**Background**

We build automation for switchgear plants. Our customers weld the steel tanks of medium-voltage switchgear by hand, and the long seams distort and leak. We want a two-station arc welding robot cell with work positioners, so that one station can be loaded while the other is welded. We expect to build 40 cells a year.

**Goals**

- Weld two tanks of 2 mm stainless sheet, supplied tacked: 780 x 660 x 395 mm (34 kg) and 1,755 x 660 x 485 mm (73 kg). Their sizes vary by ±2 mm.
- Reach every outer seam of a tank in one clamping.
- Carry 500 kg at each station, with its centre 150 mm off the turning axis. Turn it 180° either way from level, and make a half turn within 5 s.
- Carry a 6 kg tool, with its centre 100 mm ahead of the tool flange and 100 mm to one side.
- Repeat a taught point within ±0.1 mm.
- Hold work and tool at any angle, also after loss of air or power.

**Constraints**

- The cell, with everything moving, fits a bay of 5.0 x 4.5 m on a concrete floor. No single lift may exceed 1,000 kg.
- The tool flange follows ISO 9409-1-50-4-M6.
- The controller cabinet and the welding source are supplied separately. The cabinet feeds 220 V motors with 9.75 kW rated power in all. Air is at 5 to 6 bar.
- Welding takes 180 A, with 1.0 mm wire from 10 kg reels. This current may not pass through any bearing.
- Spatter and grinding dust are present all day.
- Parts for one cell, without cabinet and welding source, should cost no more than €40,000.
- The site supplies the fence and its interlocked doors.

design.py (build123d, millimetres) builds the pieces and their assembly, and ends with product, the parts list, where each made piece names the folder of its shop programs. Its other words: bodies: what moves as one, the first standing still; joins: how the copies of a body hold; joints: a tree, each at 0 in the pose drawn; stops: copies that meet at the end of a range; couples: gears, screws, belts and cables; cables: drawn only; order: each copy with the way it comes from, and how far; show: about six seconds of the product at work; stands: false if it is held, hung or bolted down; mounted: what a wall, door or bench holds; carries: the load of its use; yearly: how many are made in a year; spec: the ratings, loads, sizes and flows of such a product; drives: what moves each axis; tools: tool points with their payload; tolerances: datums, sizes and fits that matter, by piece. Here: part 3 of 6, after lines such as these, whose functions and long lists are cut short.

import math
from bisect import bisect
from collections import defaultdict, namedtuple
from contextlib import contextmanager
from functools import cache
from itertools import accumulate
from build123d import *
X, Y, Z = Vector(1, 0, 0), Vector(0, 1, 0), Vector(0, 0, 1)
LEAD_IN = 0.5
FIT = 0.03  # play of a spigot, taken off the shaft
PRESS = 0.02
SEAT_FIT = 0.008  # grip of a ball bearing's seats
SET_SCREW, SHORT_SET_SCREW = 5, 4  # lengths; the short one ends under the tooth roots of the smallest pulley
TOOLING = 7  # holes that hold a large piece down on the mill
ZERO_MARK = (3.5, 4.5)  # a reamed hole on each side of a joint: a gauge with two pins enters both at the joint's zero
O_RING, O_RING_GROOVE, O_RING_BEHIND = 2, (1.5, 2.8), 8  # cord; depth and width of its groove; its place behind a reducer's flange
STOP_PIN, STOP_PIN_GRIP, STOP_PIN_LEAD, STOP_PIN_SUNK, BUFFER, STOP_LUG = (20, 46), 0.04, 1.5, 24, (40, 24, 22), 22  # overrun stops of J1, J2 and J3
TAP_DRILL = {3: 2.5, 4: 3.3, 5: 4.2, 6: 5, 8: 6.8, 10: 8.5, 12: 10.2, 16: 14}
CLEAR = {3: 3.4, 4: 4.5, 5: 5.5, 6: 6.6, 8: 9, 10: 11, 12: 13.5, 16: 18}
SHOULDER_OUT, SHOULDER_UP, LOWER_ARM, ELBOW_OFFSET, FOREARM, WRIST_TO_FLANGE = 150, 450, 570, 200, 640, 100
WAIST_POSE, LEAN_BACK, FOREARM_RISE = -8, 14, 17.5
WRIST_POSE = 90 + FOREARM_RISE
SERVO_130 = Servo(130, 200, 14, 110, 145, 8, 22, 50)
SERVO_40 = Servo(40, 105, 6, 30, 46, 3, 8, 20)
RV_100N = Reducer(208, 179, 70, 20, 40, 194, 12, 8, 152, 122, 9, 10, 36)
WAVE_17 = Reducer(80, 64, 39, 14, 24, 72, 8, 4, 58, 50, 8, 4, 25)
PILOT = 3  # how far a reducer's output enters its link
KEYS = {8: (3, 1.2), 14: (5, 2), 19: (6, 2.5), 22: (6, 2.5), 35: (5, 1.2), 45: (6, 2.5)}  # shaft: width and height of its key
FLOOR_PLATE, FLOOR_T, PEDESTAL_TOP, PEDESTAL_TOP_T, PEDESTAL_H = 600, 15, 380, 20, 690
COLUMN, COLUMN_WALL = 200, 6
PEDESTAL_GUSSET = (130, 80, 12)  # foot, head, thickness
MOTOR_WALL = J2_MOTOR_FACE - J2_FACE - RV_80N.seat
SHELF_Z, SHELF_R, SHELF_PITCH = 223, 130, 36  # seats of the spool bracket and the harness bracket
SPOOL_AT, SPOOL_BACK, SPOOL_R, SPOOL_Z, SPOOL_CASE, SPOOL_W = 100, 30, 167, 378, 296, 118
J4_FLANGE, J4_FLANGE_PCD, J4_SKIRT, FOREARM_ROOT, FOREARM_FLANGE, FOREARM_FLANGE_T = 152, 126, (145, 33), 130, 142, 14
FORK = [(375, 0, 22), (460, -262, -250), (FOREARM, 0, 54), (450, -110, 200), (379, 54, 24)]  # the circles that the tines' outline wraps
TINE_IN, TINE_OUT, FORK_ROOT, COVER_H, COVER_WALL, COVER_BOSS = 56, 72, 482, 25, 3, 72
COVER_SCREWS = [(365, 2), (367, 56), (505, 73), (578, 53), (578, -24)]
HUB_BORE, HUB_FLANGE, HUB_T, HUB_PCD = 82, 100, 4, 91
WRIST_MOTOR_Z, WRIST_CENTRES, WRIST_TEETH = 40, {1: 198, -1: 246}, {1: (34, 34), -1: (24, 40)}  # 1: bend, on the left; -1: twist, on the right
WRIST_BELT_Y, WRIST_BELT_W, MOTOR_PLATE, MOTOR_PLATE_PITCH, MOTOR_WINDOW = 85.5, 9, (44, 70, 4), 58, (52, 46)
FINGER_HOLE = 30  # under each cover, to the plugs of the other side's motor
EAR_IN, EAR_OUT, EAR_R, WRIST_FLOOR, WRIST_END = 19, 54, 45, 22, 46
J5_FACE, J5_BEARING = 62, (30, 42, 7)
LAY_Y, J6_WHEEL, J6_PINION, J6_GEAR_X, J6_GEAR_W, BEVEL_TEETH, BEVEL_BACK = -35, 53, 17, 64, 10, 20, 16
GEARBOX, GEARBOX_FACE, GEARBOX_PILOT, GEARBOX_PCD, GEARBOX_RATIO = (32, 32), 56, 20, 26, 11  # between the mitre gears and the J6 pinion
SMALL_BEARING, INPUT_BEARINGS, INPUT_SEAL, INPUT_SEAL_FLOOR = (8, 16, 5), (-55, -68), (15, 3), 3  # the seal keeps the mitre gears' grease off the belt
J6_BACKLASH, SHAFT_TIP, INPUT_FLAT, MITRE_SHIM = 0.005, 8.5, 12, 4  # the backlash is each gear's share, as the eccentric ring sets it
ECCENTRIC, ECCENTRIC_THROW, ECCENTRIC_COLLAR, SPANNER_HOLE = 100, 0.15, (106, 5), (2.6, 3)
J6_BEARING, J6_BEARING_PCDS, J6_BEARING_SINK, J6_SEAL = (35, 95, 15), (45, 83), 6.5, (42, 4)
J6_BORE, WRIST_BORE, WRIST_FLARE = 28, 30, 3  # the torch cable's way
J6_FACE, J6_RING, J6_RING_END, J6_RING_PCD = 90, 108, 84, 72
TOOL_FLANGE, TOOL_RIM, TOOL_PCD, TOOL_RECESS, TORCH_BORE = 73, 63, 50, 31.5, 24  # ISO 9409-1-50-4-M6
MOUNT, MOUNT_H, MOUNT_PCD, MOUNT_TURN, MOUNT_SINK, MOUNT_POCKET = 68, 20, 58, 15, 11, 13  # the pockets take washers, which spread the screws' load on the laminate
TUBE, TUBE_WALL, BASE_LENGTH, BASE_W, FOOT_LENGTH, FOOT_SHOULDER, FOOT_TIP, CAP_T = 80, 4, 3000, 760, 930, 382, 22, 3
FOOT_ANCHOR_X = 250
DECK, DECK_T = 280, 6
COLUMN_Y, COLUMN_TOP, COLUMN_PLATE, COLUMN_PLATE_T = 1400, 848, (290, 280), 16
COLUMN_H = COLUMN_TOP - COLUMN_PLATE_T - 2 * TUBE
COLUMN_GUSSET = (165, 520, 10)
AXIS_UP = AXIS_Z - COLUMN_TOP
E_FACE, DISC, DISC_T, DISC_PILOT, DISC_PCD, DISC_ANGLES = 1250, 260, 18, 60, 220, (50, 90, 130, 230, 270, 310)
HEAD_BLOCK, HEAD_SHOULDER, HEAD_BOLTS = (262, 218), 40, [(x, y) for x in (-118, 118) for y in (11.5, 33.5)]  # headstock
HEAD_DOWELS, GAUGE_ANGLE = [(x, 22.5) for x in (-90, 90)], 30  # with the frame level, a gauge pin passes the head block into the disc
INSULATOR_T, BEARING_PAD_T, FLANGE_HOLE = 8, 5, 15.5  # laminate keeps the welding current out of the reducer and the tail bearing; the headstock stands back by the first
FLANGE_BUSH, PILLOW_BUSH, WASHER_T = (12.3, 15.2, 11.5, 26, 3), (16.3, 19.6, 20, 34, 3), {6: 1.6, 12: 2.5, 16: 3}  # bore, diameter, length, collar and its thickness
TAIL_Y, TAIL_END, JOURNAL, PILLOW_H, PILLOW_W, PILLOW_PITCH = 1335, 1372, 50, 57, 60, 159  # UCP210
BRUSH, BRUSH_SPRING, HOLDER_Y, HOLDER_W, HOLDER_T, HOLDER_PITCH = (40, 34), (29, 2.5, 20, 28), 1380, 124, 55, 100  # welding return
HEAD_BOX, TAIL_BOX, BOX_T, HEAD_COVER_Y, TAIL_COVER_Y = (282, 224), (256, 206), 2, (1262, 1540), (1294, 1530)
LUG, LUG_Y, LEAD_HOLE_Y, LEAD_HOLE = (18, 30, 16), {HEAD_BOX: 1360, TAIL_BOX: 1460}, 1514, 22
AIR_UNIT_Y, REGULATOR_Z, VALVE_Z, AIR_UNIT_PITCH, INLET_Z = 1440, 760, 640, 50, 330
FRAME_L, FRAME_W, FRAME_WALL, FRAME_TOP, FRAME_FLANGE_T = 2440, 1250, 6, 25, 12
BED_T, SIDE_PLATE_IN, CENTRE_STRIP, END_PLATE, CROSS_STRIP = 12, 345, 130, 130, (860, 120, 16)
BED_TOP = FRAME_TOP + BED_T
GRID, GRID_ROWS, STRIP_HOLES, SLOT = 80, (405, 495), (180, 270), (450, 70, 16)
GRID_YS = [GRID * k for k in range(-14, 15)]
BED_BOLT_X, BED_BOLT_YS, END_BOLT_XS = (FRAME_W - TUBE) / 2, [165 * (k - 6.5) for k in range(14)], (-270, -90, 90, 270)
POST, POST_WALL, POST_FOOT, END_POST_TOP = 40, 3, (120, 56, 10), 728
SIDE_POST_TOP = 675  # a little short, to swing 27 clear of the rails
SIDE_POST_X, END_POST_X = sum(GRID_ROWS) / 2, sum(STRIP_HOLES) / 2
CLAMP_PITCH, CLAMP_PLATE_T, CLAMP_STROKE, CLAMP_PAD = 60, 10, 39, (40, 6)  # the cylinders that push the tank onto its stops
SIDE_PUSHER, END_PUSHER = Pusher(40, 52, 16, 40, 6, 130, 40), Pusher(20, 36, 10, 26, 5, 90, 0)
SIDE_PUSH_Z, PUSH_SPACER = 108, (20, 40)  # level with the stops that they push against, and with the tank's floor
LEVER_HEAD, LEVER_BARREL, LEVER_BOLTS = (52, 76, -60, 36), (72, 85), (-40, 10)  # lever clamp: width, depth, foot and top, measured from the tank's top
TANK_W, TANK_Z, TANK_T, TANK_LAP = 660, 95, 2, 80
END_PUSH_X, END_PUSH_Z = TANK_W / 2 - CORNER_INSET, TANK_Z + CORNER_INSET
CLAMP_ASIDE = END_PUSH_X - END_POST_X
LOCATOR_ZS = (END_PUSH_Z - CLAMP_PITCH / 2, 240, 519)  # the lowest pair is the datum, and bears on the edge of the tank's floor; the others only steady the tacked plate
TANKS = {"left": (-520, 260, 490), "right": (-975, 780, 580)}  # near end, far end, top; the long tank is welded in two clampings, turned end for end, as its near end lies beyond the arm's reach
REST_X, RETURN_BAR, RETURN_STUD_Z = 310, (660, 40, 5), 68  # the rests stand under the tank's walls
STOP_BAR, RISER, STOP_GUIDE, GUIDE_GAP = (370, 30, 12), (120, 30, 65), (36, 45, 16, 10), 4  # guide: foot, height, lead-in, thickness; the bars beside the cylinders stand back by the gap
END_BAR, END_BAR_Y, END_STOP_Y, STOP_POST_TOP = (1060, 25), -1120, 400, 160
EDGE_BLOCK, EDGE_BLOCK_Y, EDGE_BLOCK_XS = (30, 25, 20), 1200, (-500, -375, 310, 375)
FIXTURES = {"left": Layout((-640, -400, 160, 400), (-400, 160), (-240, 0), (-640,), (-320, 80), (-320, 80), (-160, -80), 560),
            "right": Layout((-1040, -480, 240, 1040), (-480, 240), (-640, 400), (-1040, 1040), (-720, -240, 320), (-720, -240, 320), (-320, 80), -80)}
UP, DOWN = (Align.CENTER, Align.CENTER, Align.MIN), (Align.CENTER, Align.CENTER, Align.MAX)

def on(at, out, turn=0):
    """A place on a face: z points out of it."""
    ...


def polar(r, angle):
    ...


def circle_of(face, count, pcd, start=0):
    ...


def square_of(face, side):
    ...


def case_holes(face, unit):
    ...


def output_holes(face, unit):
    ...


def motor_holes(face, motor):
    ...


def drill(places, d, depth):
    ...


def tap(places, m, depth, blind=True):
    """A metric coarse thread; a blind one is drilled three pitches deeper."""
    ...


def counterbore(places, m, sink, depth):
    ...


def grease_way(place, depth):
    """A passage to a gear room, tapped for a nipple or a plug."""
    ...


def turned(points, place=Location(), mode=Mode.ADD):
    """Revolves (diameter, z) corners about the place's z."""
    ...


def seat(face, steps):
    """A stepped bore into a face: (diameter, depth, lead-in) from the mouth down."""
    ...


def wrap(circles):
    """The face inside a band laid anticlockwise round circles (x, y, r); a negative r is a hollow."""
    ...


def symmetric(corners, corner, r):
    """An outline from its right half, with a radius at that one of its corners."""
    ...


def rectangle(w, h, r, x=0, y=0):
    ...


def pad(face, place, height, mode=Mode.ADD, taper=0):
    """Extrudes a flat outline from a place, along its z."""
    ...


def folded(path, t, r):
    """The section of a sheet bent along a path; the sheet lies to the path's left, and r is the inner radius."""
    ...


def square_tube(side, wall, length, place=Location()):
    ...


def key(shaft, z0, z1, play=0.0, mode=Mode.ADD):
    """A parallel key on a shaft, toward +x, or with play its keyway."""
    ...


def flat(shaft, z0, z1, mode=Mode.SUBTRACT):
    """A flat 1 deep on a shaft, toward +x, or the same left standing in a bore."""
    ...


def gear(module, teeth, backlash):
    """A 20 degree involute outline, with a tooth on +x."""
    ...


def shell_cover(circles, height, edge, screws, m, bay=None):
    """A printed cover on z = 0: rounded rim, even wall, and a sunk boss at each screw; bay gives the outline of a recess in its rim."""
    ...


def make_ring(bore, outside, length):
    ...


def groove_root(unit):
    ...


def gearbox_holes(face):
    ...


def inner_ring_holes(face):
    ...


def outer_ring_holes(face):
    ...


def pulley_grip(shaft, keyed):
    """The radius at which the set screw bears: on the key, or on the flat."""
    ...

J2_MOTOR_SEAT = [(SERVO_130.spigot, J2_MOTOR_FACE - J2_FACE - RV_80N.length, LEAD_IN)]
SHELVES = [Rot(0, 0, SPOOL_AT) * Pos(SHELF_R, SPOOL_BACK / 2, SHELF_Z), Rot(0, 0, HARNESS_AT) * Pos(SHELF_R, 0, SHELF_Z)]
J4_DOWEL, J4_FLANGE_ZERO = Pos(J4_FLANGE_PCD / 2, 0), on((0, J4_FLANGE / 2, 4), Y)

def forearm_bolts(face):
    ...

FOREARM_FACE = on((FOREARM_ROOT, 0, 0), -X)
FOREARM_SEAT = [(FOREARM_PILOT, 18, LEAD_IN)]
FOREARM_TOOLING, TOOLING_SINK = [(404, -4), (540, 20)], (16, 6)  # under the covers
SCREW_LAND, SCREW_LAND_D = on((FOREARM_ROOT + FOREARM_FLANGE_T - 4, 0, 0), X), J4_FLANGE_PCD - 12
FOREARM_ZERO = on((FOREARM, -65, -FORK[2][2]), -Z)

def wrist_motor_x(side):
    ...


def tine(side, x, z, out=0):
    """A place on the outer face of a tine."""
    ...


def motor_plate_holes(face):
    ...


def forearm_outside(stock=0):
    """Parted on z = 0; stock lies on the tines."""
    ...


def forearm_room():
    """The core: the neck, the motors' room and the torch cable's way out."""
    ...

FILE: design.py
@cache
def make_forearm():
    sink, depth = TOOLING_SINK
    with BuildPart() as forearm:
        add(forearm_outside())
        add(forearm_room(), mode=Mode.SUBTRACT)
        seat(FOREARM_FACE, FOREARM_SEAT)
        drill(forearm_bolts(FOREARM_FACE), CLEAR[6], FOREARM_FLANGE_T)
        drill([FOREARM_FACE * J4_DOWEL], 6.1, FOREARM_FLANGE_T)
        drill([FOREARM_ZERO], *ZERO_MARK)
        turned([(SCREW_LAND_D, 0), (FOREARM_FLANGE + 2, 0), (FOREARM_FLANGE + 2, 5), (SCREW_LAND_D, 5)], SCREW_LAND, Mode.SUBTRACT)
        for side in (1, -1):
            seat(tine(side, FOREARM, 0), [(HUB_BORE, TINE_OUT - TINE_IN, LEAD_IN)])
            tap(circle_of(tine(side, FOREARM, 0), 6, HUB_PCD), 4, 10)
            tap([tine(side, *p) for p in COVER_SCREWS], 4, 9)
            window = tine(side, wrist_motor_x(side), WRIST_MOTOR_Z)
            pad(rectangle(*MOTOR_WINDOW, 5.5), window, -22, Mode.SUBTRACT)
            tap(motor_plate_holes(window), 4, 8)
            drill([tine(side, wrist_motor_x(-side), WRIST_MOTOR_Z)], FINGER_HOLE, 22)
            for p in FOREARM_TOOLING:
                turned([(0, 0), (sink, 0), (sink, -depth), (0, -depth - 0.3 * sink)], tine(side, *p), Mode.SUBTRACT)
        drill([tine(1, *p) for p in FOREARM_TOOLING], TOOLING, 2 * TINE_OUT)
    return forearm.part


@cache
def make_right_cover():
    with BuildPart() as cover:
        add(shell_cover(FORK, COVER_H, 13, COVER_SCREWS, 4))
        turned([(0, 0), (COVER_BOSS, 0), (COVER_BOSS - 4, 2), (0, 2)], Pos(FOREARM, 0, COVER_H))
    return cover.part


@cache
def make_left_cover():
    with BuildPart() as cover:
        add(mirror(make_right_cover(), Plane.XZ, mode=Mode.PRIVATE))
    return cover.part


@cache
def make_wrist_motor_plate():
    w, h, t = MOTOR_PLATE
    with BuildPart() as plate:
        with BuildSketch():
            RectangleRounded(w, h, 8)
            Circle(SERVO_40.spigot / 2 + 0.15, mode=Mode.SUBTRACT)
            with Locations(*motor_plate_holes(Location())):
                SlotOverall(10, CLEAR[4], mode=Mode.SUBTRACT)  # to tension the belt
        extrude(amount=t)
        tap(motor_holes(Pos(0, 0, t), SERVO_40), SERVO_40.screw, t, blind=False)
    return plate.part


def hub_flange(inner):
    """The corners of a hub from its spigot round its flange; z = 0 is the tine's outer face."""
    spigot = HUB_BORE - FIT
    return [(spigot - 1, inner), (spigot, inner + 0.5), (spigot, 0), (HUB_FLANGE, 0), (HUB_FLANGE, HUB_T)]


@cache
def make_j5_hub():
    face, output = J5_FACE - TINE_OUT, WAVE_17.output
    with BuildPart() as hub:
        turned([(14, face), (output, face), (output, face - PILOT + 0.5), (output + 1, face - PILOT), *hub_flange(face - PILOT), (14, HUB_T)])
        drill(circle_of(Pos(0, 0, HUB_T), 6, HUB_PCD), CLEAR[4], HUB_T)
        counterbore(output_holes(Pos(0, 0, HUB_T), WAVE_17), WAVE_17.out_screw, 5, HUB_T - face)
    return hub.part


@cache
def make_j6_hub():
    """Its stub carries the wrist's bearing; the J6 input shaft runs in its bore."""
    stub, tip, shoulder = J5_BEARING[0] + SEAT_FIT, EAR_OUT - J5_BEARING[2] - TINE_OUT, EAR_OUT - TINE_OUT
    d, mouth, floor = SMALL_BEARING[1] - SEAT_FIT, -INPUT_BEARINGS[0] - TINE_OUT - 0.5, SMALL_BEARING[2] - INPUT_BEARINGS[1] - TINE_OUT
    lip, boss = INPUT_SEAL[0], INPUT_SEAL_FLOOR + INPUT_SEAL[1]
    with BuildPart() as hub:
        turned([(24, tip), (stub - 1, tip), (stub, tip + 0.5), (stub, shoulder), (stub + 3, shoulder), (stub + 3, shoulder + 4), *hub_flange(shoulder + 4),
                (24, HUB_T), (24, boss), (lip + 1, boss), (lip, boss - 0.5), (lip, INPUT_SEAL_FLOOR), (13, INPUT_SEAL_FLOOR), (13, floor), (d, floor), (d, mouth + 0.5), (d + 1, mouth), (24, mouth)])
        drill(circle_of(Pos(0, 0, HUB_T), 6, HUB_PCD), CLEAR[4], HUB_T)
    return hub.part


INPUT_SHAFT_END = WRIST_BELT_Y + 6 + LAY_Y


@cache
def make_j6_input_shaft():
    """z runs outward from the apex of the mitre gears."""
    end = INPUT_SHAFT_END
    with BuildPart() as shaft:
        turned([(0, SHAFT_TIP), (7.6, SHAFT_TIP), (8 + SEAT_FIT, SHAFT_TIP + 1), (8 + SEAT_FIT, end - 1), (7.6, end), (0, end)])
        flat(8, SHAFT_TIP, BEVEL_BACK)
        flat(8, end - INPUT_FLAT, end)
    return shaft.part


# ---------------------------------------------------------------- wrist: the origin is on J5, x is the axis of J6

WRIST_LEFT, WRIST_RIGHT, WRIST_FACE = on((0, EAR_OUT, 0), Y), on((0, -EAR_OUT, 0), -Y), on((WRIST_END, 0, 0), X)
J5_SEAT = [(WAVE_17.flange + 1, EAR_OUT - J5_FACE + WAVE_17.seat, 0), (WAVE_17.body, EAR_OUT - J5_FACE + WAVE_17.length + 0.5, LEAD_IN)]
MITRE_ROOM = [(J5_BEARING[1] - SEAT_FIT, J5_BEARING[2], LEAD_IN), (38, 31, 0)]
GEARBOX_ROOM = GEARBOX[0] + 0.4
LAY_ROOM = [(GEARBOX_ROOM, WRIST_END - GEARBOX_FACE + GEARBOX[1] + 0.5, LEAD_IN), (23, 32, 0)]  # the gearbox goes in with its mitre gear on
WRIST_DOWELS = [(0, -38), (14, 36)]
WRIST_GREASE, WRIST_ZERO = [(on((6, LAY_Y, side * EAR_R), Z * side), 30) for side in (-1, 1)], on((0, -48, -EAR_R), -Z)


def wrist_outline():
    return wrap([(0, 0, EAR_R), (WRIST_END - 2, 2 - EAR_R, 2), (WRIST_END - 2, EAR_R - 2, 2)])


@cache
def make_wrist_body():
    with BuildPart() as wrist:
        pad(wrist_outline(), WRIST_RIGHT, -2 * EAR_OUT)
        with Locations((WRIST_FLOOR, 0, 0)):
            Box(80, 2 * EAR_IN, 100, align=(Align.MAX, Align.CENTER, Align.CENTER), mode=Mode.SUBTRACT)
        seat(WRIST_LEFT, J5_SEAT)
        tap(case_holes(WRIST_LEFT * Pos(0, 0, -J5_SEAT[0][1]), WAVE_17), WAVE_17.screw, 8)
        seat(WRIST_RIGHT, MITRE_ROOM)
        seat(on((WRIST_FLOOR, 0, 0), -X), [(WRIST_BORE, WRIST_END - WRIST_FLOOR, WRIST_FLARE)])
        seat(WRIST_FACE * Pos(LAY_Y, 0), LAY_ROOM)
        tap(circle_of(WRIST_FACE, 4, J6_RING_PCD, 45), 5, 10)
        drill([WRIST_FACE * Pos(*p) for p in WRIST_DOWELS], 4, 7)
        for port in WRIST_GREASE:
            grease_way(*port)
        drill([WRIST_ZERO], *ZERO_MARK)
    return wrist.part


J6_SPINDLE = J6_BEARING[0] - SEAT_FIT


@cache
def make_j6_wheel():
    """Its flanks are skived after hardening, to run true within 0.01; that cut is left out."""
    with BuildPart() as wheel:
        pad(gear(1, J6_WHEEL, J6_BACKLASH), Location(), J6_GEAR_W)
        drill([Pos(0, 0, J6_GEAR_W)], J6_SPINDLE - PRESS, J6_GEAR_W)
        key(J6_BEARING[0], 0, J6_GEAR_W, 0.03, Mode.SUBTRACT)
    return wheel.part


J6_RING_H, J6_RING_SINK, J6_SEAL_X = J6_RING_END - WRIST_END, 16, J6_GEAR_X - 1 - J6_SEAL[1]
ECCENTRIC_DEPTH = J6_RING_END - J6_FACE + J6_BEARING[2]
J6_RING_SEAT = [(J6_BEARING[1], ECCENTRIC_DEPTH, 0), (74, J6_RING_END - J6_GEAR_X - J6_GEAR_W, 0), (58, J6_RING_END - J6_GEAR_X + 1, 0),
                (J6_SEAL[0], J6_RING_END - J6_SEAL_X, LEAD_IN), (J6_BEARING[0] + 1, J6_RING_END - J6_SEAL_X + 1.5, 0), (WRIST_BORE, J6_RING_H, 0)]
GEARBOX_SEAT, GEARBOX_WEB = GEARBOX_FACE - WRIST_END, 4
GEARBOX_MOUTH, GEARBOX_POCKET = on((LAY_Y, 0, 0), -Z), [(GEARBOX_ROOM, GEARBOX_SEAT, 0), (GEARBOX_PILOT, GEARBOX_SEAT + GEARBOX_WEB, LEAD_IN)]
PINION_ROOM, PINION_FLOOR = (21, 30, 4.5), Pos(LAY_Y, 0, GEARBOX_SEAT + GEARBOX_WEB)
J6_GREASE = [(Rot(0, 0, angle) * on((J6_RING / 2, 0, J6_GEAR_X + J6_GEAR_W / 2 - WRIST_END), X), 27) for angle in (-120, 120)]
J6_RING_ZERO = on((0, -J6_RING / 2, J6_RING_H - 14), -Y)
ECCENTRIC_MOUTH, ECCENTRIC_SEAT = Pos(0, ECCENTRIC_THROW, J6_RING_H), [(ECCENTRIC, ECCENTRIC_DEPTH, LEAD_IN)]
ECCENTRIC_LOCK = on((J6_RING / 2, ECCENTRIC_THROW, J6_RING_H - ECCENTRIC_DEPTH / 2), X)
ECCENTRIC_BORE = (Pos(0, -ECCENTRIC_THROW, ECCENTRIC_COLLAR[1]), [(J6_BEARING[1] + FIT, ECCENTRIC_COLLAR[1] + ECCENTRIC_DEPTH - 0.5, LEAD_IN)])


@cache
def make_j6_ring():
    """The grease case of the J6 gears: the gearbox hangs behind it, and the sealed bearing shuts its front."""
    h, top = J6_RING_H, Pos(0, 0, J6_RING_H)
    with BuildPart() as ring:
        turned([(0, 0), (J6_RING - 1, 0), (J6_RING, 0.5), (J6_RING, h - 1), (J6_RING - 2, h), (0, h)])
        seat(top, J6_RING_SEAT)
        seat(ECCENTRIC_MOUTH, ECCENTRIC_SEAT)
        tap([ECCENTRIC_LOCK], 4, 6, blind=False)
        seat(GEARBOX_MOUTH, GEARBOX_POCKET)
        pad(rectangle(*PINION_ROOM), PINION_FLOOR, h, Mode.SUBTRACT)
        drill(gearbox_holes(PINION_FLOOR), CLEAR[3], GEARBOX_WEB)
        tap(outer_ring_holes(top * Pos(0, 0, -J6_RING_SEAT[0][1])), 4, 9)
        counterbore(circle_of(top, 4, J6_RING_PCD, 45), 5, J6_RING_SINK, h)
        for p, d in zip(WRIST_DOWELS, (4, 4.1)):  # the first locates, the second clocks
            drill([on((*p, 0), -Z)], d, 6)
        for port in J6_GREASE:
            grease_way(*port)
        drill([J6_RING_ZERO], *ZERO_MARK)
    return ring.part


@cache
def make_j6_eccentric_ring():
    """Holds the J6 bearing. Turned by a pin spanner while the bearing's screws are slack, it brings the wheel up to the pinion; its collar lies on z = 0."""
    (collar, t), d, end = ECCENTRIC_COLLAR, ECCENTRIC - FIT, 0.5 - ECCENTRIC_DEPTH
    with BuildPart() as ring:
        turned([(0, end), (d - 1, end), (d, end + 0.5), (d, 0), (collar, 0), (collar, t - 0.5), (collar - 1, t), (0, t)])
        seat(*ECCENTRIC_BORE)
        drill(circle_of(Pos(0, 0, t), 2, (collar + J6_BEARING[1]) / 2), *SPANNER_HOLE)
    return ring.part


TOOL_FLANGE_T, J6_KEY_H = WRIST_TO_FLANGE - J6_FACE, 3
J6_KEY = on((J6_BEARING[0] / 2 + KEYS[J6_BEARING[0]][1] - J6_KEY_H, 0, J6_GEAR_X + J6_GEAR_W / 2 - J6_FACE), X, 90)
TOOL_ZERO = on((TOOL_FLANGE / 2, 0, 3.8), X)


@cache
def make_tool_flange():
    """ISO 9409-1-50-4-M6, in one with the hollow spindle of J6; z = 0 lies on the bearing's inner ring."""
    t, end = TOOL_FLANGE_T, J6_SEAL_X - 1 - J6_FACE
    with BuildPart() as flange:
        turned([(J6_BORE, end + 2), (J6_BORE + 3, end), (J6_SPINDLE - 1, end), (J6_SPINDLE, end + 1), (J6_SPINDLE, 0), (58, 0), (58, 0.5), (TOOL_FLANGE - 1, 0.5), (TOOL_FLANGE, 1), (TOOL_FLANGE, 6.5), (TOOL_RIM, 6.5),
                (TOOL_RIM, t - 0.5), (TOOL_RIM - 1, t), (TOOL_RECESS + 1, t), (TOOL_RECESS, t - 0.5), (TOOL_RECESS, t - 5), (J6_BORE, t - 5)])
        counterbore(inner_ring_holes(Pos(0, 0, t)), 4, 5, t)
        tap(circle_of(Pos(0, 0, t), 4, TOOL_PCD, 45), 6, t, blind=False)
        drill([Pos(TOOL_PCD / 2, 0, t)], 6, 7)
        with BuildSketch(J6_KEY):
            SlotOverall(J6_GEAR_W, KEYS[J6_BEARING[0]][0])
        extrude(amount=J6_KEY_H, mode=Mode.SUBTRACT)
        drill([TOOL_ZERO], *ZERO_MARK)
    return flange.part


@cache
def make_torch_mount():
    """The insulating flange: no screw or dowel reaches from the torch to the arm."""
    spigot = TOOL_RECESS - FIT
    with BuildPart() as mount:
        turned([(TORCH_BORE, -4), (spigot - 1, -4), (spigot, -3.5), (spigot, 0), (MOUNT - 1, 0), (MOUNT, 0.5), (MOUNT, MOUNT_H - 0.5), (MOUNT - 1, MOUNT_H), (TORCH_BORE, MOUNT_H)])
        for d, depth in ((CLEAR[6], MOUNT_H), (MOUNT_POCKET, MOUNT_SINK)):
            drill(circle_of(Pos(0, 0, MOUNT_H), 4, TOOL_PCD, 45), d, depth)
        tap(circle_of(Pos(0, 0, MOUNT_H), 4, MOUNT_PCD, MOUNT_TURN), 4, 10)
        drill([on((TOOL_PCD / 2, 0, 0), -Z)], 6.1, 7)
    return mount.part


# ---------------------------------------------------------------- positioner

FOOT_END = FOOT_LENGTH / 2 - CAP_T


@cache
def make_base_foot():
    with BuildPart() as foot:
        square_tube(TUBE, TUBE_WALL, 2 * FOOT_END, on((-FOOT_END, 0, TUBE / 2), X))
        outline = [(-FOOT_END, 0), (FOOT_END, 0), (FOOT_END, FOOT_TIP), (FOOT_SHOULDER, TUBE), (-FOOT_SHOULDER, TUBE), (-FOOT_END, FOOT_TIP)]
        pad(Face(Wire.make_polygon(outline)), on((0, TUBE, 0), -Y), 2 * TUBE, Mode.INTERSECT)
        for x in (-FOOT_ANCHOR_X, FOOT_ANCHOR_X):  # the two inner feet of a base take its four M12 anchors, whose heads bear on the lower wall
            drill([Pos(x, 0, TUBE)], 25, TUBE_WALL)
            drill([Pos(x, 0, TUBE_WALL)], CLEAR[12], TUBE_WALL)
    return foot.part


@cache
def make_foot_cap():
    """Closes the sloped end of a foot, in whose frame it is drawn; it stops short of the rims, to leave room for the bead."""
    slope = Vector(FOOT_SHOULDER - FOOT_END, TUBE - FOOT_TIP)
    top = Vector(FOOT_END, FOOT_TIP) + slope.normalized() * (slope.length - 3)
    with BuildPart() as cap:
        with BuildSketch(Plane.XZ):
            add(folded([top, (FOOT_END + 1, FOOT_TIP - slope.Y / -slope.X), (FOOT_END + 1, 2)], CAP_T, CAP_T))
        extrude(amount=TUBE / 2 - 2, both=True)
    return cap.part


@cache
def make_base_rail():
    with BuildPart() as rail:
        square_tube(TUBE, TUBE_WALL, BASE_LENGTH - 2 * CAP_T, on((0, CAP_T - BASE_LENGTH / 2, 0), Y))
    return rail.part


@cache
def make_rail_cap():
    with BuildPart() as cap:
        pad(rectangle(TUBE - 2, TUBE - 2, 2 * TUBE_WALL - 1), Location(), CAP_T)
    return cap.part


@cache
def make_column_deck():
    """A folded plate between the rails; its top is z = 0 and its outer edge y = 0."""
    span = BASE_W - 2 * TUBE
    with BuildPart() as deck:
        pad(folded([(0, -TUBE), (0, 0), (-DECK, 0), (-DECK, -TUBE)], DECK_T, DECK_T), on((-span / 2, 0, 0), X), span)
        drill([Pos(0, COLUMN_Y - BASE_LENGTH / 2)], 60, DECK_T)  # vent and cable way
    return deck.part


COLUMN_SET_BACK = 10  # behind the deck's bend
COLUMN_ROOT = Pos(0, COLUMN_Y - COLUMN_SET_BACK, 2 * TUBE)
AIR_UNITS = [on((COLUMN / 2, AIR_UNIT_Y - COLUMN_Y + COLUMN_SET_BACK, z - 2 * TUBE), X) for z in (REGULATOR_Z, VALVE_Z)]
INLET = on((0, COLUMN / 2, INLET_Z - 2 * TUBE), Y, 180)
COLUMN_EARTH = INLET * Pos(0, 70)
RETURN_TERMINAL = on((COLUMN / 2, AIR_UNIT_Y - COLUMN_Y + COLUMN_SET_BACK, INLET_Z - 2 * TUBE), X)
RETURN_TIE = on((74, COLUMN / 2, 578 - 2 * TUBE), Y, 62)


def unit_holes(face):
    return [face * Pos(x, 0) for x in (-AIR_UNIT_PITCH / 2, AIR_UNIT_PITCH / 2)]


@cache
def make_tail_column():
    with BuildPart() as column:
        square_tube(COLUMN, COLUMN_WALL, COLUMN_H)
        tap(unit_holes(RETURN_TERMINAL), 6, COLUMN_WALL, blind=False)
        drill([RETURN_TERMINAL], 18, COLUMN_WALL)
    return column.part

@cache
def make_head_column():
    with BuildPart() as column:
        square_tube(COLUMN, COLUMN_WALL, COLUMN_H)
        tap([hole for face in AIR_UNITS + [INLET] for hole in unit_holes(face)], 6, COLUMN_WALL, blind=False)
        drill([INLET], 25, COLUMN_WALL)
        tap([COLUMN_EARTH], 4, COLUMN_WALL, blind=False)
    return column.part


@cache
def make_column_gusset():
    foot, height, t = COLUMN_GUSSET
    with BuildPart() as gusset:
        with BuildSketch():
            Polygon((0, 10), (10, 0), (foot, 0), (foot, 8), (8, height), (0, height), align=None)
        extrude(amount=t)
    return gusset.part


def cover_screws(box, z):
    return [Pos(side * (box[0] / 2 - BOX_T - LUG[0] / 2), LUG_Y[box], z) for side in (-1, 1)]


def column_plate(box):
    """The top of a column, with z = 0 on its upper face and y measured from the positioner's middle."""
    pad(rectangle(*COLUMN_PLATE, 5, y=COLUMN_Y + 2), Location(), -COLUMN_PLATE_T)
    drill(cover_screws(box, 0), CLEAR[6], COLUMN_PLATE_T)


HEAD_BLOCK_Y = E_FACE + RV_100N.seat
HEAD_LEAD_HOLE, HEAD_VENTS = (68, 1450), [Pos(-68, 1450), Pos(-68, 1330), Pos(68, 1330)]  # the vents lead the column's cool air to the motor


@cache
def make_head_plate():
    with BuildPart() as plate:
        column_plate(HEAD_BOX)
        drill([Pos(x, HEAD_BLOCK_Y + y) for x, y in HEAD_DOWELS], 6, 7)
        tap([Pos(x, HEAD_BLOCK_Y + y) for x, y in HEAD_BOLTS], 12, COLUMN_PLATE_T, blind=False)
        drill([Pos(*HEAD_LEAD_HOLE), *HEAD_VENTS], LEAD_HOLE, COLUMN_PLATE_T)
    return plate.part


PILLOW_BOLTS = [Pos(x, TAIL_Y) for x in (-PILLOW_PITCH / 2, PILLOW_PITCH / 2)]
HOLDER_BOLTS = [Pos(x, HOLDER_Y + HOLDER_T / 2) for x in (-HOLDER_PITCH / 2, HOLDER_PITCH / 2)]
TAIL_LEAD_HOLES = [(0, LEAD_HOLE_Y), (0, 1472)]


@cache
def make_tail_plate():
    with BuildPart() as plate:
        column_plate(TAIL_BOX)
        tap(PILLOW_BOLTS, 16, COLUMN_PLATE_T, blind=False)
        tap(HOLDER_BOLTS, 8, COLUMN_PLATE_T, blind=False)
        drill([Pos(*p) for p in TAIL_LEAD_HOLES], LEAD_HOLE, COLUMN_PLATE_T)
    return plate.part


HEAD_MOUTH, HEAD_MOTOR = on((0, 0, AXIS_UP), -Y), on((0, MOTOR_WALL, AXIS_UP), Y)
HEAD_SEAT = [(RV_100N.body, RV_100N.length - RV_100N.seat + 1, LEAD_IN)]
HEAD_WAIST, HEAD_GAUGE = 106, HEAD_MOUTH * Pos(*polar(DISC_PCD / 2, GAUGE_ANGLE))
HEAD_GREASE = [(on((-HEAD_WAIST, MOTOR_WALL - 7, AXIS_UP), -X), 54), (Pos(0, MOTOR_WALL - 7, HEAD_BLOCK[1]), 59)]  # inlet, outlet


def head_block_outline():
    w, h = HEAD_BLOCK
    return symmetric([(w / 2, 0), (w / 2, HEAD_SHOULDER), (94, HEAD_SHOULDER), (HEAD_WAIST, AXIS_UP - 10), (HEAD_WAIST, h - 40), (HEAD_WAIST - 40, h)], 2, 11)


@cache
def make_head_block():
    """Holds the reducer at y = 0 and the motor behind it."""
    with BuildPart() as block:
        pad(head_block_outline(), on((0, 0, 0), -Y), -MOTOR_WALL)
        seat(HEAD_MOUTH, HEAD_SEAT)
        tap(case_holes(HEAD_MOUTH, RV_100N), RV_100N.screw, 18)
        drill(case_holes(HEAD_MOUTH, RV_100N), TAP_DRILL[RV_100N.screw], MOTOR_WALL)
        seat(HEAD_MOTOR, J2_MOTOR_SEAT)
        tap(motor_holes(HEAD_MOTOR, SERVO_130), SERVO_130.screw, 15, blind=False)
        drill([Pos(x, y, HEAD_SHOULDER) for x, y in HEAD_BOLTS], CLEAR[12], HEAD_SHOULDER)
        for p, d in zip(HEAD_DOWELS, (6, 6.1)):  # the first locates, the second clocks
            drill([on((*p, 0), -Z)], d, 8)
        drill([HEAD_GAUGE], TOOLING, MOTOR_WALL)
        for port in HEAD_GREASE:
            grease_way(*port)
    return block.part


DISC_TOOLING = circle_of(Pos(0, 0, DISC_T), 2, DISC_PCD, GAUGE_ANGLE)


def disc_holes(face):
    return [face * Pos(*polar(DISC_PCD / 2, angle)) for angle in DISC_ANGLES]


@cache
def make_drive_disc():
    """z = 0 meets the reducer's output or the tail shaft; the pilot centres the frame."""
    t, output, pilot = DISC_T, RV_100N.output, DISC_PILOT - FIT
    with BuildPart() as disc:
        turned([(0, 0), (output, 0), (output, 0.5 - PILOT), (output + 1, -PILOT), (DISC - 2, -PILOT), (DISC, 1 - PILOT), (DISC, t - 1), (DISC - 2, t), (pilot, t), (pilot, t + 3), (pilot - 2, t + 4), (0, t + 4)])
        counterbore(output_holes(Pos(0, 0, t), RV_100N), RV_100N.out_screw, 11, t)
        tap(disc_holes(Pos(0, 0, t)), 12, t + PILOT, blind=False)
        drill(DISC_TOOLING, TOOLING, t + PILOT)
    return disc.part


@cache
def make_insulating_disc():
    """Between the headstock's disc, at z = 0, and the frame; it passes the pilot on, so that no steel touches."""
    t, pilot = INSULATOR_T, DISC_PILOT - FIT
    with BuildPart() as disc:
        turned([(0, 0), (DISC, 0), (DISC, t), (pilot, t), (pilot, t + 3), (pilot - 2, t + 4), (0, t + 4)])
        seat(on((0, 0, 0), -Z), [(DISC_PILOT, 4.5, LEAD_IN)])
        drill(disc_holes(Pos(0, 0, t)), CLEAR[12], t)
    return disc.part


TAIL_FLANGE_T, BEARING_RISER_H = 20, AXIS_UP - PILLOW_H - BEARING_PAD_T


@cache
def make_tail_shaft():
    """z = 0 meets the disc; the journal slides in its bearing. Both end faces stay bright, for the welding current."""
    flange, journal, end = RV_100N.output - 3 * FIT, JOURNAL - FIT, E_FACE - TAIL_END
    with BuildPart() as shaft:
        turned([(0, 0), (flange - 1, 0), (flange, -0.5), (flange, -TAIL_FLANGE_T), (68, -TAIL_FLANGE_T), (60, -TAIL_FLANGE_T - 4), (60, -38), (journal, -46), (journal, end + 1), (journal - 2, end), (0, end)])
        tap(output_holes(Location(), RV_100N), RV_100N.out_screw, TAIL_FLANGE_T, blind=False)
    return shaft.part


@cache
def make_bearing_riser(height):
    """The steel block under the pillow block, or the laminate pad between the two."""
    with BuildPart() as riser:
        Box(210, PILLOW_W, height, align=UP)
        drill([Pos(x, 0, height) for x in (-PILLOW_PITCH / 2, PILLOW_PITCH / 2)], CLEAR[16], height)
    return riser.part


@cache
def make_return_brush():
    d, length = BRUSH
    with BuildPart() as brush:
        turned([(0, 0), (d - 2.1, 0), (d - 0.1, 1), (d - 0.1, length), (0, length)])
        drill([Pos(0, 0, length)], 12, 20)  # the return lead is tamped in here
    return brush.part


@cache
def make_brush_spring():
    outside, wire, fitted, _ = BRUSH_SPRING
    return make_ring(outside - 2 * wire, outside, fitted)


HOLDER_FOOT = 16
HOLDER_SEAT = [(BRUSH[0], TAIL_END + BRUSH[1] + BRUSH_SPRING[2] - HOLDER_Y, LEAD_IN), (18, HOLDER_T, 0)]


def holder_outline():
    return symmetric([(HOLDER_W / 2, 0), (HOLDER_W / 2, HOLDER_FOOT), (BRUSH[0] / 2 + 10, HOLDER_FOOT), (BRUSH[0] / 2 + 10, AXIS_UP + BRUSH[0] / 2 + 10)], 2, 9)


@cache
def make_brush_holder():
    with BuildPart() as holder:
        pad(holder_outline(), on((0, 0, 0), -Y), -HOLDER_T)
        seat(on((0, 0, AXIS_UP), -Y), HOLDER_SEAT)
        drill([Pos(x, HOLDER_T / 2, HOLDER_FOOT) for x in (-HOLDER_PITCH / 2, HOLDER_PITCH / 2)], CLEAR[8], HOLDER_FOOT)
    return holder.part


def cover_hood(box, near, far):
    """Top and sides in one, open below."""
    w, h = box
    pad(folded([(w / 2, 0), (w / 2, h), (-w / 2, h), (-w / 2, 0)], BOX_T, BOX_T), on((0, far, 0), -Y), far - near)


@cache
def make_head_cover():
    with BuildPart() as cover:
        cover_hood(HEAD_BOX, *HEAD_COVER_Y)
    return cover.part


@cache
def make_tail_cover():
    with BuildPart() as cover:
        cover_hood(TAIL_BOX, *TAIL_COVER_Y)
    return cover.part


@cache
def make_cover_end(box):
    """Welded into a hood and ground flush; y is up."""
    half, height = box[0] / 2 - BOX_T, box[1] - BOX_T
    with BuildPart() as end:
        pad(symmetric([(half, 0), (half, height)], 1, BOX_T), Location(), BOX_T)
    return end.part


@cache
def make_cover_front():
    """Slotted, so that the cover drops over the tail shaft."""
    with BuildPart() as front:
        add(make_cover_end(TAIL_BOX))
        pad(wrap([(0, -40, 34), (0, AXIS_UP, 34)]), Location(), BOX_T, Mode.SUBTRACT)
    return front.part


@cache
def make_cover_lug():
    with BuildPart() as lug:
        Box(*LUG, align=UP)
        tap([Pos(0, 0, LUG[2])], 6, LUG[2], blind=False)
    return lug.part


# ---------------------------------------------------------------- frame and fixture

def frame_tube(length, bolts):
    """Mitred at both ends; it runs along y, its outer face is x = 0 and its top z = 0."""
    square_tube(TUBE, FRAME_WALL, length, on((-TUBE / 2, -length / 2, -TUBE / 2), Y))
    pad(Face(Wire.make_polygon([(1, -length / 2 - 1), (1, length / 2 + 1), (-TUBE - 1, length / 2 - TUBE - 1), (-TUBE - 1, TUBE + 1 - length / 2)])), Pos(0, 0, 1), -TUBE - 2, Mode.INTERSECT)
    tap([Pos(*p) for p in bolts], 6, FRAME_WALL, blind=False)


@cache
def make_frame_side():
    with BuildPart() as tube:
        frame_tube(FRAME_L, [(BED_BOLT_X - FRAME_W / 2, y) for y in BED_BOLT_YS])
    return tube.part


@cache
def make_frame_end():
    with BuildPart() as tube:
        frame_tube(FRAME_W, [(-TUBE / 2, x) for x in END_BOLT_XS])
    return tube.part


@cache
def make_frame_flange():
    top = Pos(0, 0, FRAME_FLANGE_T)
    with BuildPart() as flange:
        Cylinder(DISC / 2, FRAME_FLANGE_T, align=UP)
        seat(top, [(DISC_PILOT, FRAME_FLANGE_T, LEAD_IN)])
        drill(disc_holes(top), FLANGE_HOLE, FRAME_FLANGE_T)
        tap([top * Pos(0, RETURN_STUD_Z)], 10, FRAME_FLANGE_T, blind=False)  # the work lead's lug lies on a bare spot here
        drill(DISC_TOOLING, TOOLING, DISC_T)
    return flange.part


@cache
def make_bed_side():
    slot_x, slot_l, slot_w = SLOT
    with BuildPart() as plate:
        with BuildSketch():
            with Locations(((SIDE_PLATE_IN + FRAME_W / 2) / 2, 0)):
                RectangleRounded(FRAME_W / 2 - SIDE_PLATE_IN, FRAME_L, 3)
            with Locations(*[(slot_x, y + GRID / 2) for y in GRID_YS[:-1]]):
                SlotOverall(slot_l, slot_w, mode=Mode.SUBTRACT)
        extrude(amount=BED_T)
        drill([Pos(BED_BOLT_X, y, BED_T) for y in BED_BOLT_YS], CLEAR[6], BED_T)
        tap([Pos(x, y, BED_T) for x in GRID_ROWS for y in GRID_YS], 10, BED_T, blind=False)
        tap([Pos(abs(x), math.copysign(EDGE_BLOCK_Y, -x), BED_T) for x in EDGE_BLOCK_XS if abs(x) > SIDE_PLATE_IN], 8, BED_T, blind=False)
    return plate.part


@cache
def make_bed_end():
    with BuildPart() as plate:
        pad(rectangle(2 * SIDE_PLATE_IN - 2, END_PLATE, 3, y=(FRAME_L - END_PLATE) / 2), Location(), BED_T)
        drill([Pos(x, (FRAME_L - TUBE) / 2, BED_T) for x in END_BOLT_XS], CLEAR[6], BED_T)
        tap([Pos(-x, EDGE_BLOCK_Y, BED_T) for x in EDGE_BLOCK_XS if abs(x) < SIDE_PLATE_IN], 8, BED_T, blind=False)
    return plate.part


@cache
def make_bed_centre():
    with BuildPart() as plate:
        with BuildSketch():
            RectangleRounded(CENTRE_STRIP, FRAME_L - 2 * END_PLATE - 2, 3)
            with Locations(*[(0, y + GRID / 2) for y in GRID_YS[1:-2]]):
                SlotOverall(*SLOT[1:], mode=Mode.SUBTRACT)
        extrude(amount=BED_T)
        tap([Pos(0, y, BED_T) for y in GRID_YS[1:-1]], 10, BED_T, blind=False)
    return plate.part


@cache
def make_cross_strip():
    length, width, t = CROSS_STRIP
    with BuildPart() as strip:
        pad(rectangle(length, width, 3), Location(), t)
        drill([Pos(x, 0, t) for x in (-GRID_ROWS[0], 0, GRID_ROWS[0])], CLEAR[10], t)
        tap([Pos(side * x, 0, t) for x in (*STRIP_HOLES, *(END_PUSH_X + row - SIDE_POST_X for row in GRID_ROWS), REST_X) for side in (-1, 1)], 10, t, blind=False)
    return strip.part


def row_holes(z):
    """Two holes that match the bed's rows."""
    return [Pos(x - SIDE_POST_X, 0, z) for x in GRID_ROWS]


@cache
def make_post_foot():
    length, width, t = POST_FOOT
    with BuildPart() as foot:
        pad(rectangle(length, width, 4), Location(), t)
        drill(row_holes(t), CLEAR[10], t)
        drill([Pos(0, 0, t)], 14, t)  # vents the post
    return foot.part


SIDE_POST_Z, END_POST_Z = BED_TOP + POST_FOOT[2], BED_TOP + CROSS_STRIP[2] + POST_FOOT[2]


def post(foot, top, holes):
    """The screws' heads pass the outer wall, at +x, and bear on the inner one."""
    square_tube(POST, POST_WALL, top - foot)
    counterbore([on((POST / 2, 0, z - foot), X) for z in holes], 8, POST / 2, POST)


@cache
def make_side_post():
    with BuildPart() as tube:
        post(SIDE_POST_Z, SIDE_POST_TOP, [top + y for _, _, top in TANKS.values() for y in LEVER_BOLTS])
    return tube.part


@cache
def make_end_post():
    with BuildPart() as tube:
        post(END_POST_Z, END_POST_TOP, sorted({*LOCATOR_ZS, END_PUSH_Z - CLAMP_PITCH / 2, END_PUSH_Z + CLAMP_PITCH / 2}))
    return tube.part


@cache
def make_stop_post():
    """Holds an end stop level with the cylinders."""
    with BuildPart() as tube:
        post(END_POST_Z, STOP_POST_TOP, [END_PUSH_Z])
    return tube.part


CLAMP_BOLTS = [Pos(-CLAMP_ASIDE, y) for y in (-CLAMP_PITCH / 2, CLAMP_PITCH / 2)]
PAD_SINK = 18  # ISO 10642 M8


@cache
def make_clamp_plate():
    """Bolted on a post, with the cylinder behind it at the origin."""
    top, half = Pos(0, 0, CLAMP_PLATE_T), END_PUSHER.square / 2
    with BuildPart() as plate:
        pad(wrap([(-CLAMP_ASIDE, CLAMP_PITCH / 2, 16), (-CLAMP_ASIDE, -CLAMP_PITCH / 2, 16), (half, -half, 9), (half, half, 9)]), Location(), CLAMP_PLATE_T)
        drill([top], END_PUSHER.rod + 4, CLAMP_PLATE_T)
        drill(square_of(top, END_PUSHER.square), CLEAR[END_PUSHER.screw], CLAMP_PLATE_T)
        tap([top * p for p in CLAMP_BOLTS], 8, CLAMP_PLATE_T, blind=False)
    return plate.part


@cache
def make_clamp_upright():
    """Welded on a post's foot, with the cylinder behind it at the origin; y is up."""
    top, drop, width = Pos(0, 0, CLAMP_PLATE_T), SIDE_PUSH_Z - SIDE_POST_Z, POST_FOOT[1]
    with BuildPart() as plate:
        pad(symmetric([(width / 2, -drop), (width / 2 + 4, -30), (width / 2 + 4, 32)], 2, 8), Location(), CLAMP_PLATE_T)
        drill([top], SIDE_PUSHER.rod + 4, CLAMP_PLATE_T)
        drill(square_of(top, SIDE_PUSHER.square), CLEAR[SIDE_PUSHER.screw], CLAMP_PLATE_T)
    return plate.part


@cache
def make_clamp_pad():
    """It only pushes, so that the rod takes no weight."""
    d, t = CLAMP_PAD
    with BuildPart() as disc:
        Cylinder(d / 2, t, align=UP)
        with Locations((0, 0, t)):
            CounterSinkHole(CLEAR[8] / 2, PAD_SINK / 2, t, 90)
    return disc.part


REST_H = TANK_Z - BED_TOP - CROSS_STRIP[2]
CONTACT_REST_H = REST_H - RETURN_BAR[2]
LOCATOR_L = TANKS["right"][0] - FIXTURES["right"].end_posts[0] - POST / 2
END_STOP_L = END_STOP_Y - POST / 2 - TANKS["left"][1]


@cache
def make_rest(height):
    with BuildPart() as rest:
        turned([(0, 0), (40, 0), (40, height - 1), (38, height), (0, height)])
        counterbore([Pos(0, 0, height)], 10, 12, height)
    return rest.part


@cache
def make_return_bar():
    """Joins the two contact rests to the work lead."""
    with BuildPart() as bar:
        Box(*RETURN_BAR, align=UP)
        drill([Pos(x, 0, RETURN_BAR[2]) for x in (-REST_X, 0, REST_X)], CLEAR[10], RETURN_BAR[2])
    return bar.part


@cache
def make_locator(length):
    with BuildPart() as locator:
        turned([(0, 0), (30, 0), (30, length - 8), (20, length), (0, length)])
        tap([on((0, 0, 0), -Z)], 8, 18)
    return locator.part


@cache
def make_stop_riser():
    with BuildPart() as riser:
        Box(*RISER, align=UP)
        drill(row_holes(RISER[2]), CLEAR[10], RISER[2])
    return riser.part


@cache
def make_stop_bar():
    """Slides under its two screws to suit the tank's width; its tip is x = 0."""
    length, width, t = STOP_BAR
    with BuildPart() as bar:
        with BuildSketch():
            with Locations((length / 2, 0)):
                RectangleRounded(length, width, 3)
            with Locations((length / 2 - 25, 0)):
                SlotOverall(length - 130, CLEAR[10], mode=Mode.SUBTRACT)
        extrude(amount=t)
    return bar.part


@cache
def make_stop_guide():
    """Welded on a stop bar's tip, it leads the tank in; y is up."""
    foot, height, lead, t = STOP_GUIDE
    with BuildPart() as guide:
        with BuildSketch():
            Polygon((0.5, 0), (foot, 0), (foot - 8, height), (lead, height), align=None)
        extrude(amount=t)
    return guide.part


@cache
def make_end_bar():
    length, side = END_BAR
    with BuildPart() as bar:
        Box(length, side, side, align=UP)
        drill([Pos(x, 0, side) for x in (-GRID_ROWS[1], GRID_ROWS[1])], CLEAR[10], side)
    return bar.part


@cache
def make_edge_block():
    """A stop for the longest work."""
    with BuildPart() as block:
        Box(*EDGE_BLOCK, align=UP)
        drill([Pos(0, 0, EDGE_BLOCK[2])], CLEAR[8], EDGE_BLOCK[2])
    return block.part


@cache
def make_tank(station):
    """The work: a tacked switchgear tank of folded sheet, drawn in its frame."""
    near, far, top = TANKS[station]
    with BuildPart() as tank:
        for inset, mode in ((0, Mode.ADD), (TANK_T, Mode.SUBTRACT)):
            pad(rectangle(TANK_W - 2 * inset, top - TANK_Z - 2 * inset, 2 * TANK_T - inset, y=(top + TANK_Z) / 2), on((0, far - inset, 0), -Y), far - near - 2 * inset, mode)
        if station == "right":
            pad(rectangle(95, 245, 3, x=-158, y=348), on((0, near, 0), -Y), -TANK_T, Mode.SUBTRACT)
            pad(rectangle(TANK_W - 12, TANK_LAP, 3, y=near + TANK_LAP / 2), Pos(0, 0, top), TANK_T)  # the end plate's folded lap
            pad(rectangle(66, top - TANK_Z - 12, 3, x=290, y=(top + TANK_Z) / 2), on((0, near, 0), -Y), TANK_T)  # and its doubler
            drill([on((290, near - TANK_T, z), -Y) for z in (145, 545)], 18, 2 * TANK_T)
        else:
            drill([on((0, far, (top + TANK_Z) / 2), Y)], 60, TANK_T)  # for a bushing
    return tank.part


# ---------------------------------------------------------------- assembly, step by step

places, bodies, motors, clamps = defaultdict(list), {"floor": []}, {}, defaultdict(list)
joins, joints, couples, drives, stops, order = [], [], [], [], [], []
benches = [order]


def xyz(v):
    return [round(c, 4) for c in (v.position if isinstance(v, Location) else v)]


def heading(place, way=Z):
    return xyz((place * Pos(way)).position - place.position)


def copy_of(piece, place, body):
    places[piece].append(place)
    name = f"{piece}-{len(places[piece])}"
    bodies.setdefault(body, []).append(name)
    return name


def step(names, way, travel):
    benches[-1].append({"put": names, "from": way, "travel": travel})


def put(piece, place, body, travel=60, way=Z):
    """One copy, which comes in from that way of its own frame."""
    name = copy_of(piece, place, body)
    step([name], heading(place, way), travel)
    return name


def put_round(piece, place, body, *moves):
    """One copy, which comes in round a corner; the moves lead from its place outward."""
    name = copy_of(piece, place, body)
    benches[-1].append({"put": [name], "path": [xyz(move) for move in moves]})
    return name


def put_unit(parts, place, travel, way=Z):
    """The parts (piece, body) of one bought unit, which share a frame."""
    names = [copy_of(piece, place, body) for piece, body in parts]
    step(names, heading(place, way), travel)
    return names


def screw(m, length, holes, body, travel=None):
    """Cap screws of class 12.9, set with thread lock."""
    step([copy_of(f"Screw M{m}x{length}", hole, body) for hole in holes], heading(holes[0]), travel or length + 2)


def screw_on_washers(m, length, holes, body, bush=None):
    """bush: the name and size of an insulating bush under each washer."""
    if bush:
        step([copy_of(bush[0], hole, body) for hole in holes], heading(holes[0]), 2 * TUBE)
        holes = [hole * Pos(0, 0, bush[1][-1]) for hole in holes]
    step([copy_of(f"Washer M{m}", hole, body) for hole in holes], heading(holes[0]), 2 * TUBE)
    screw(m, length, [hole * Pos(0, 0, WASHER_T[m]) for hole in holes], body, 2 * TUBE)


def join(how, first, *others):
    joins.extend([first, other, how] for other in others)


@contextmanager
def aside(name, way, travel, path=None):
    """What is put inside this block is built on the bench, and then goes in as one."""
    benches.append([])
    yield
    steps = benches.pop()
    benches[-1] += [{"group": name, "steps": steps}, {"put": ["@" + name], **({"path": path} if path else {"from": way, "travel": travel})}]


def hinge(name, parent, child, place, way=Z, limits=None):
    joints.append({"name": name, "type": "hinge", "on": parent, "moves": child, "at": xyz(place), "axis": heading(place, way), **({"range": limits} if limits else {})})


def drive(joint, motor, rated, peak, speed, **more):
    drives.append({"joint": joint, "by": motor[:2], "rated": rated, "peak": peak, "speed": speed, "brake": True, **more})


def put_servo(motor, place, body, axis):
    kind, motors[axis] = f"Servo {motor.frame}", (motor, place, body)
    hinge(f"{axis} rotor", body, f"{axis} rotor", place)
    return put_unit([(f"{kind} stator", body), (f"{kind} rotor", f"{axis} rotor"), (f"{kind} brake", body), (f"{kind} encoder", body)], place, motor.reach + 40, -Z)


def screw_servo(motor, length, place, body):
    screw(motor.screw, length, motor_holes(place * Rot(180, 0, 0) * Pos(0, 0, motor.flange), motor), body)


def put_bearing(kind, place, outer, inner, travel=40, way=Z):
    return put_unit([(f"{kind} outer ring", outer), (f"{kind} inner ring", inner)], place, travel, way)


def put_pulley(piece, place, body, shaft, keyed):
    """It slides on, and a set screw holds it."""
    name = put(piece, place, body)
    put("Set screw M4", place * on((pulley_grip(shaft, keyed) + SHORT_SET_SCREW, 0, 0), X), body, 20)
    return name


def put_earth(place, length):
    put("Earth terminal", place, "floor")
    screw(4, length, [place * Pos(0, 0, 2)], "floor")


def put_cycloidal(name, unit, parts, travel):
    """Case, output and input (piece, place, body); the O-ring goes on the case first."""
    _, face, body = parts[0]
    with aside(f"{name} reducer", heading(face), travel):
        names = [copy_of(*part) for part in parts]
        step(names, heading(face), travel)
        put(f"O-ring {groove_root(unit):g}", face * Pos(0, 0, -unit.seat - O_RING_BEHIND), body, 60, -Z)
    return names


def put_stop(place, link, body, sunk=STOP_PIN_SUNK, buffer=True):
    pin = put("Stop pin", place * Pos(0, 0, -sunk), body, sunk + 2)
    join("press", pin, link)
    if buffer:
        join("glue", put("Stop buffer", place, body, 30), pin)


def put_grease_plug(place, body):
    put("Grease plug", place * Pos(0, 0, -1), body, 10)


def geared(follower, driver, ratio, between, unit=False):
    couples.append({"follows": follower, "drive": driver, "ratio": round(ratio, 4), "between": between, **({"unit": True} if unit else {})})


ARM = Pos(0, 0, PEDESTAL_H) * Rot(0, 0, -90)
TURRET = ARM * Rot(0, 0, WAIST_POSE)
LOWER = TURRET * Pos(SHOULDER_OUT, 0, SHOULDER_UP) * Rot(0, -LEAN_BACK, 0)
ELBOW = LOWER * Pos(0, 0, LOWER_ARM) * Rot(0, LEAN_BACK - FOREARM_RISE, 0)
FORE = ELBOW * Pos(0, 0, ELBOW_OFFSET)
WRIST = FORE * Pos(FOREARM, 0, 0) * Rot(0, WRIST_POSE, 0)
FLANGE = WRIST * Pos(WRIST_TO_FLANGE, 0, 0) * Rot(0, 90, 0)
TORCH = FLANGE * Pos(0, 0, MOUNT_H)
SPOOL = TURRET * SHELVES[0] * on((SPOOL_R - SHELF_R, SPOOL_BACK / 2, SPOOL_Z - SHELF_Z), X)


def build_pedestal():
    floor = put("Floor plate", Location(), "floor")
    column = put("Pedestal column", Pos(0, 0, FLOOR_T), "floor")
    top = put("Pedestal top", Pos(0, 0, PEDESTAL_H - PEDESTAL_TOP_T), "floor")
    join("weld", column, floor, top)  # MAG fillets, here and on all the steelwork
    for k in range(4):
        gusset = put("Pedestal gusset", Rot(0, 0, 90 * k) * on((COLUMN / 2, PEDESTAL_GUSSET[2] / 2, FLOOR_T), -Y), "floor", 220, X)
        join("weld", gusset, column, floor, top)
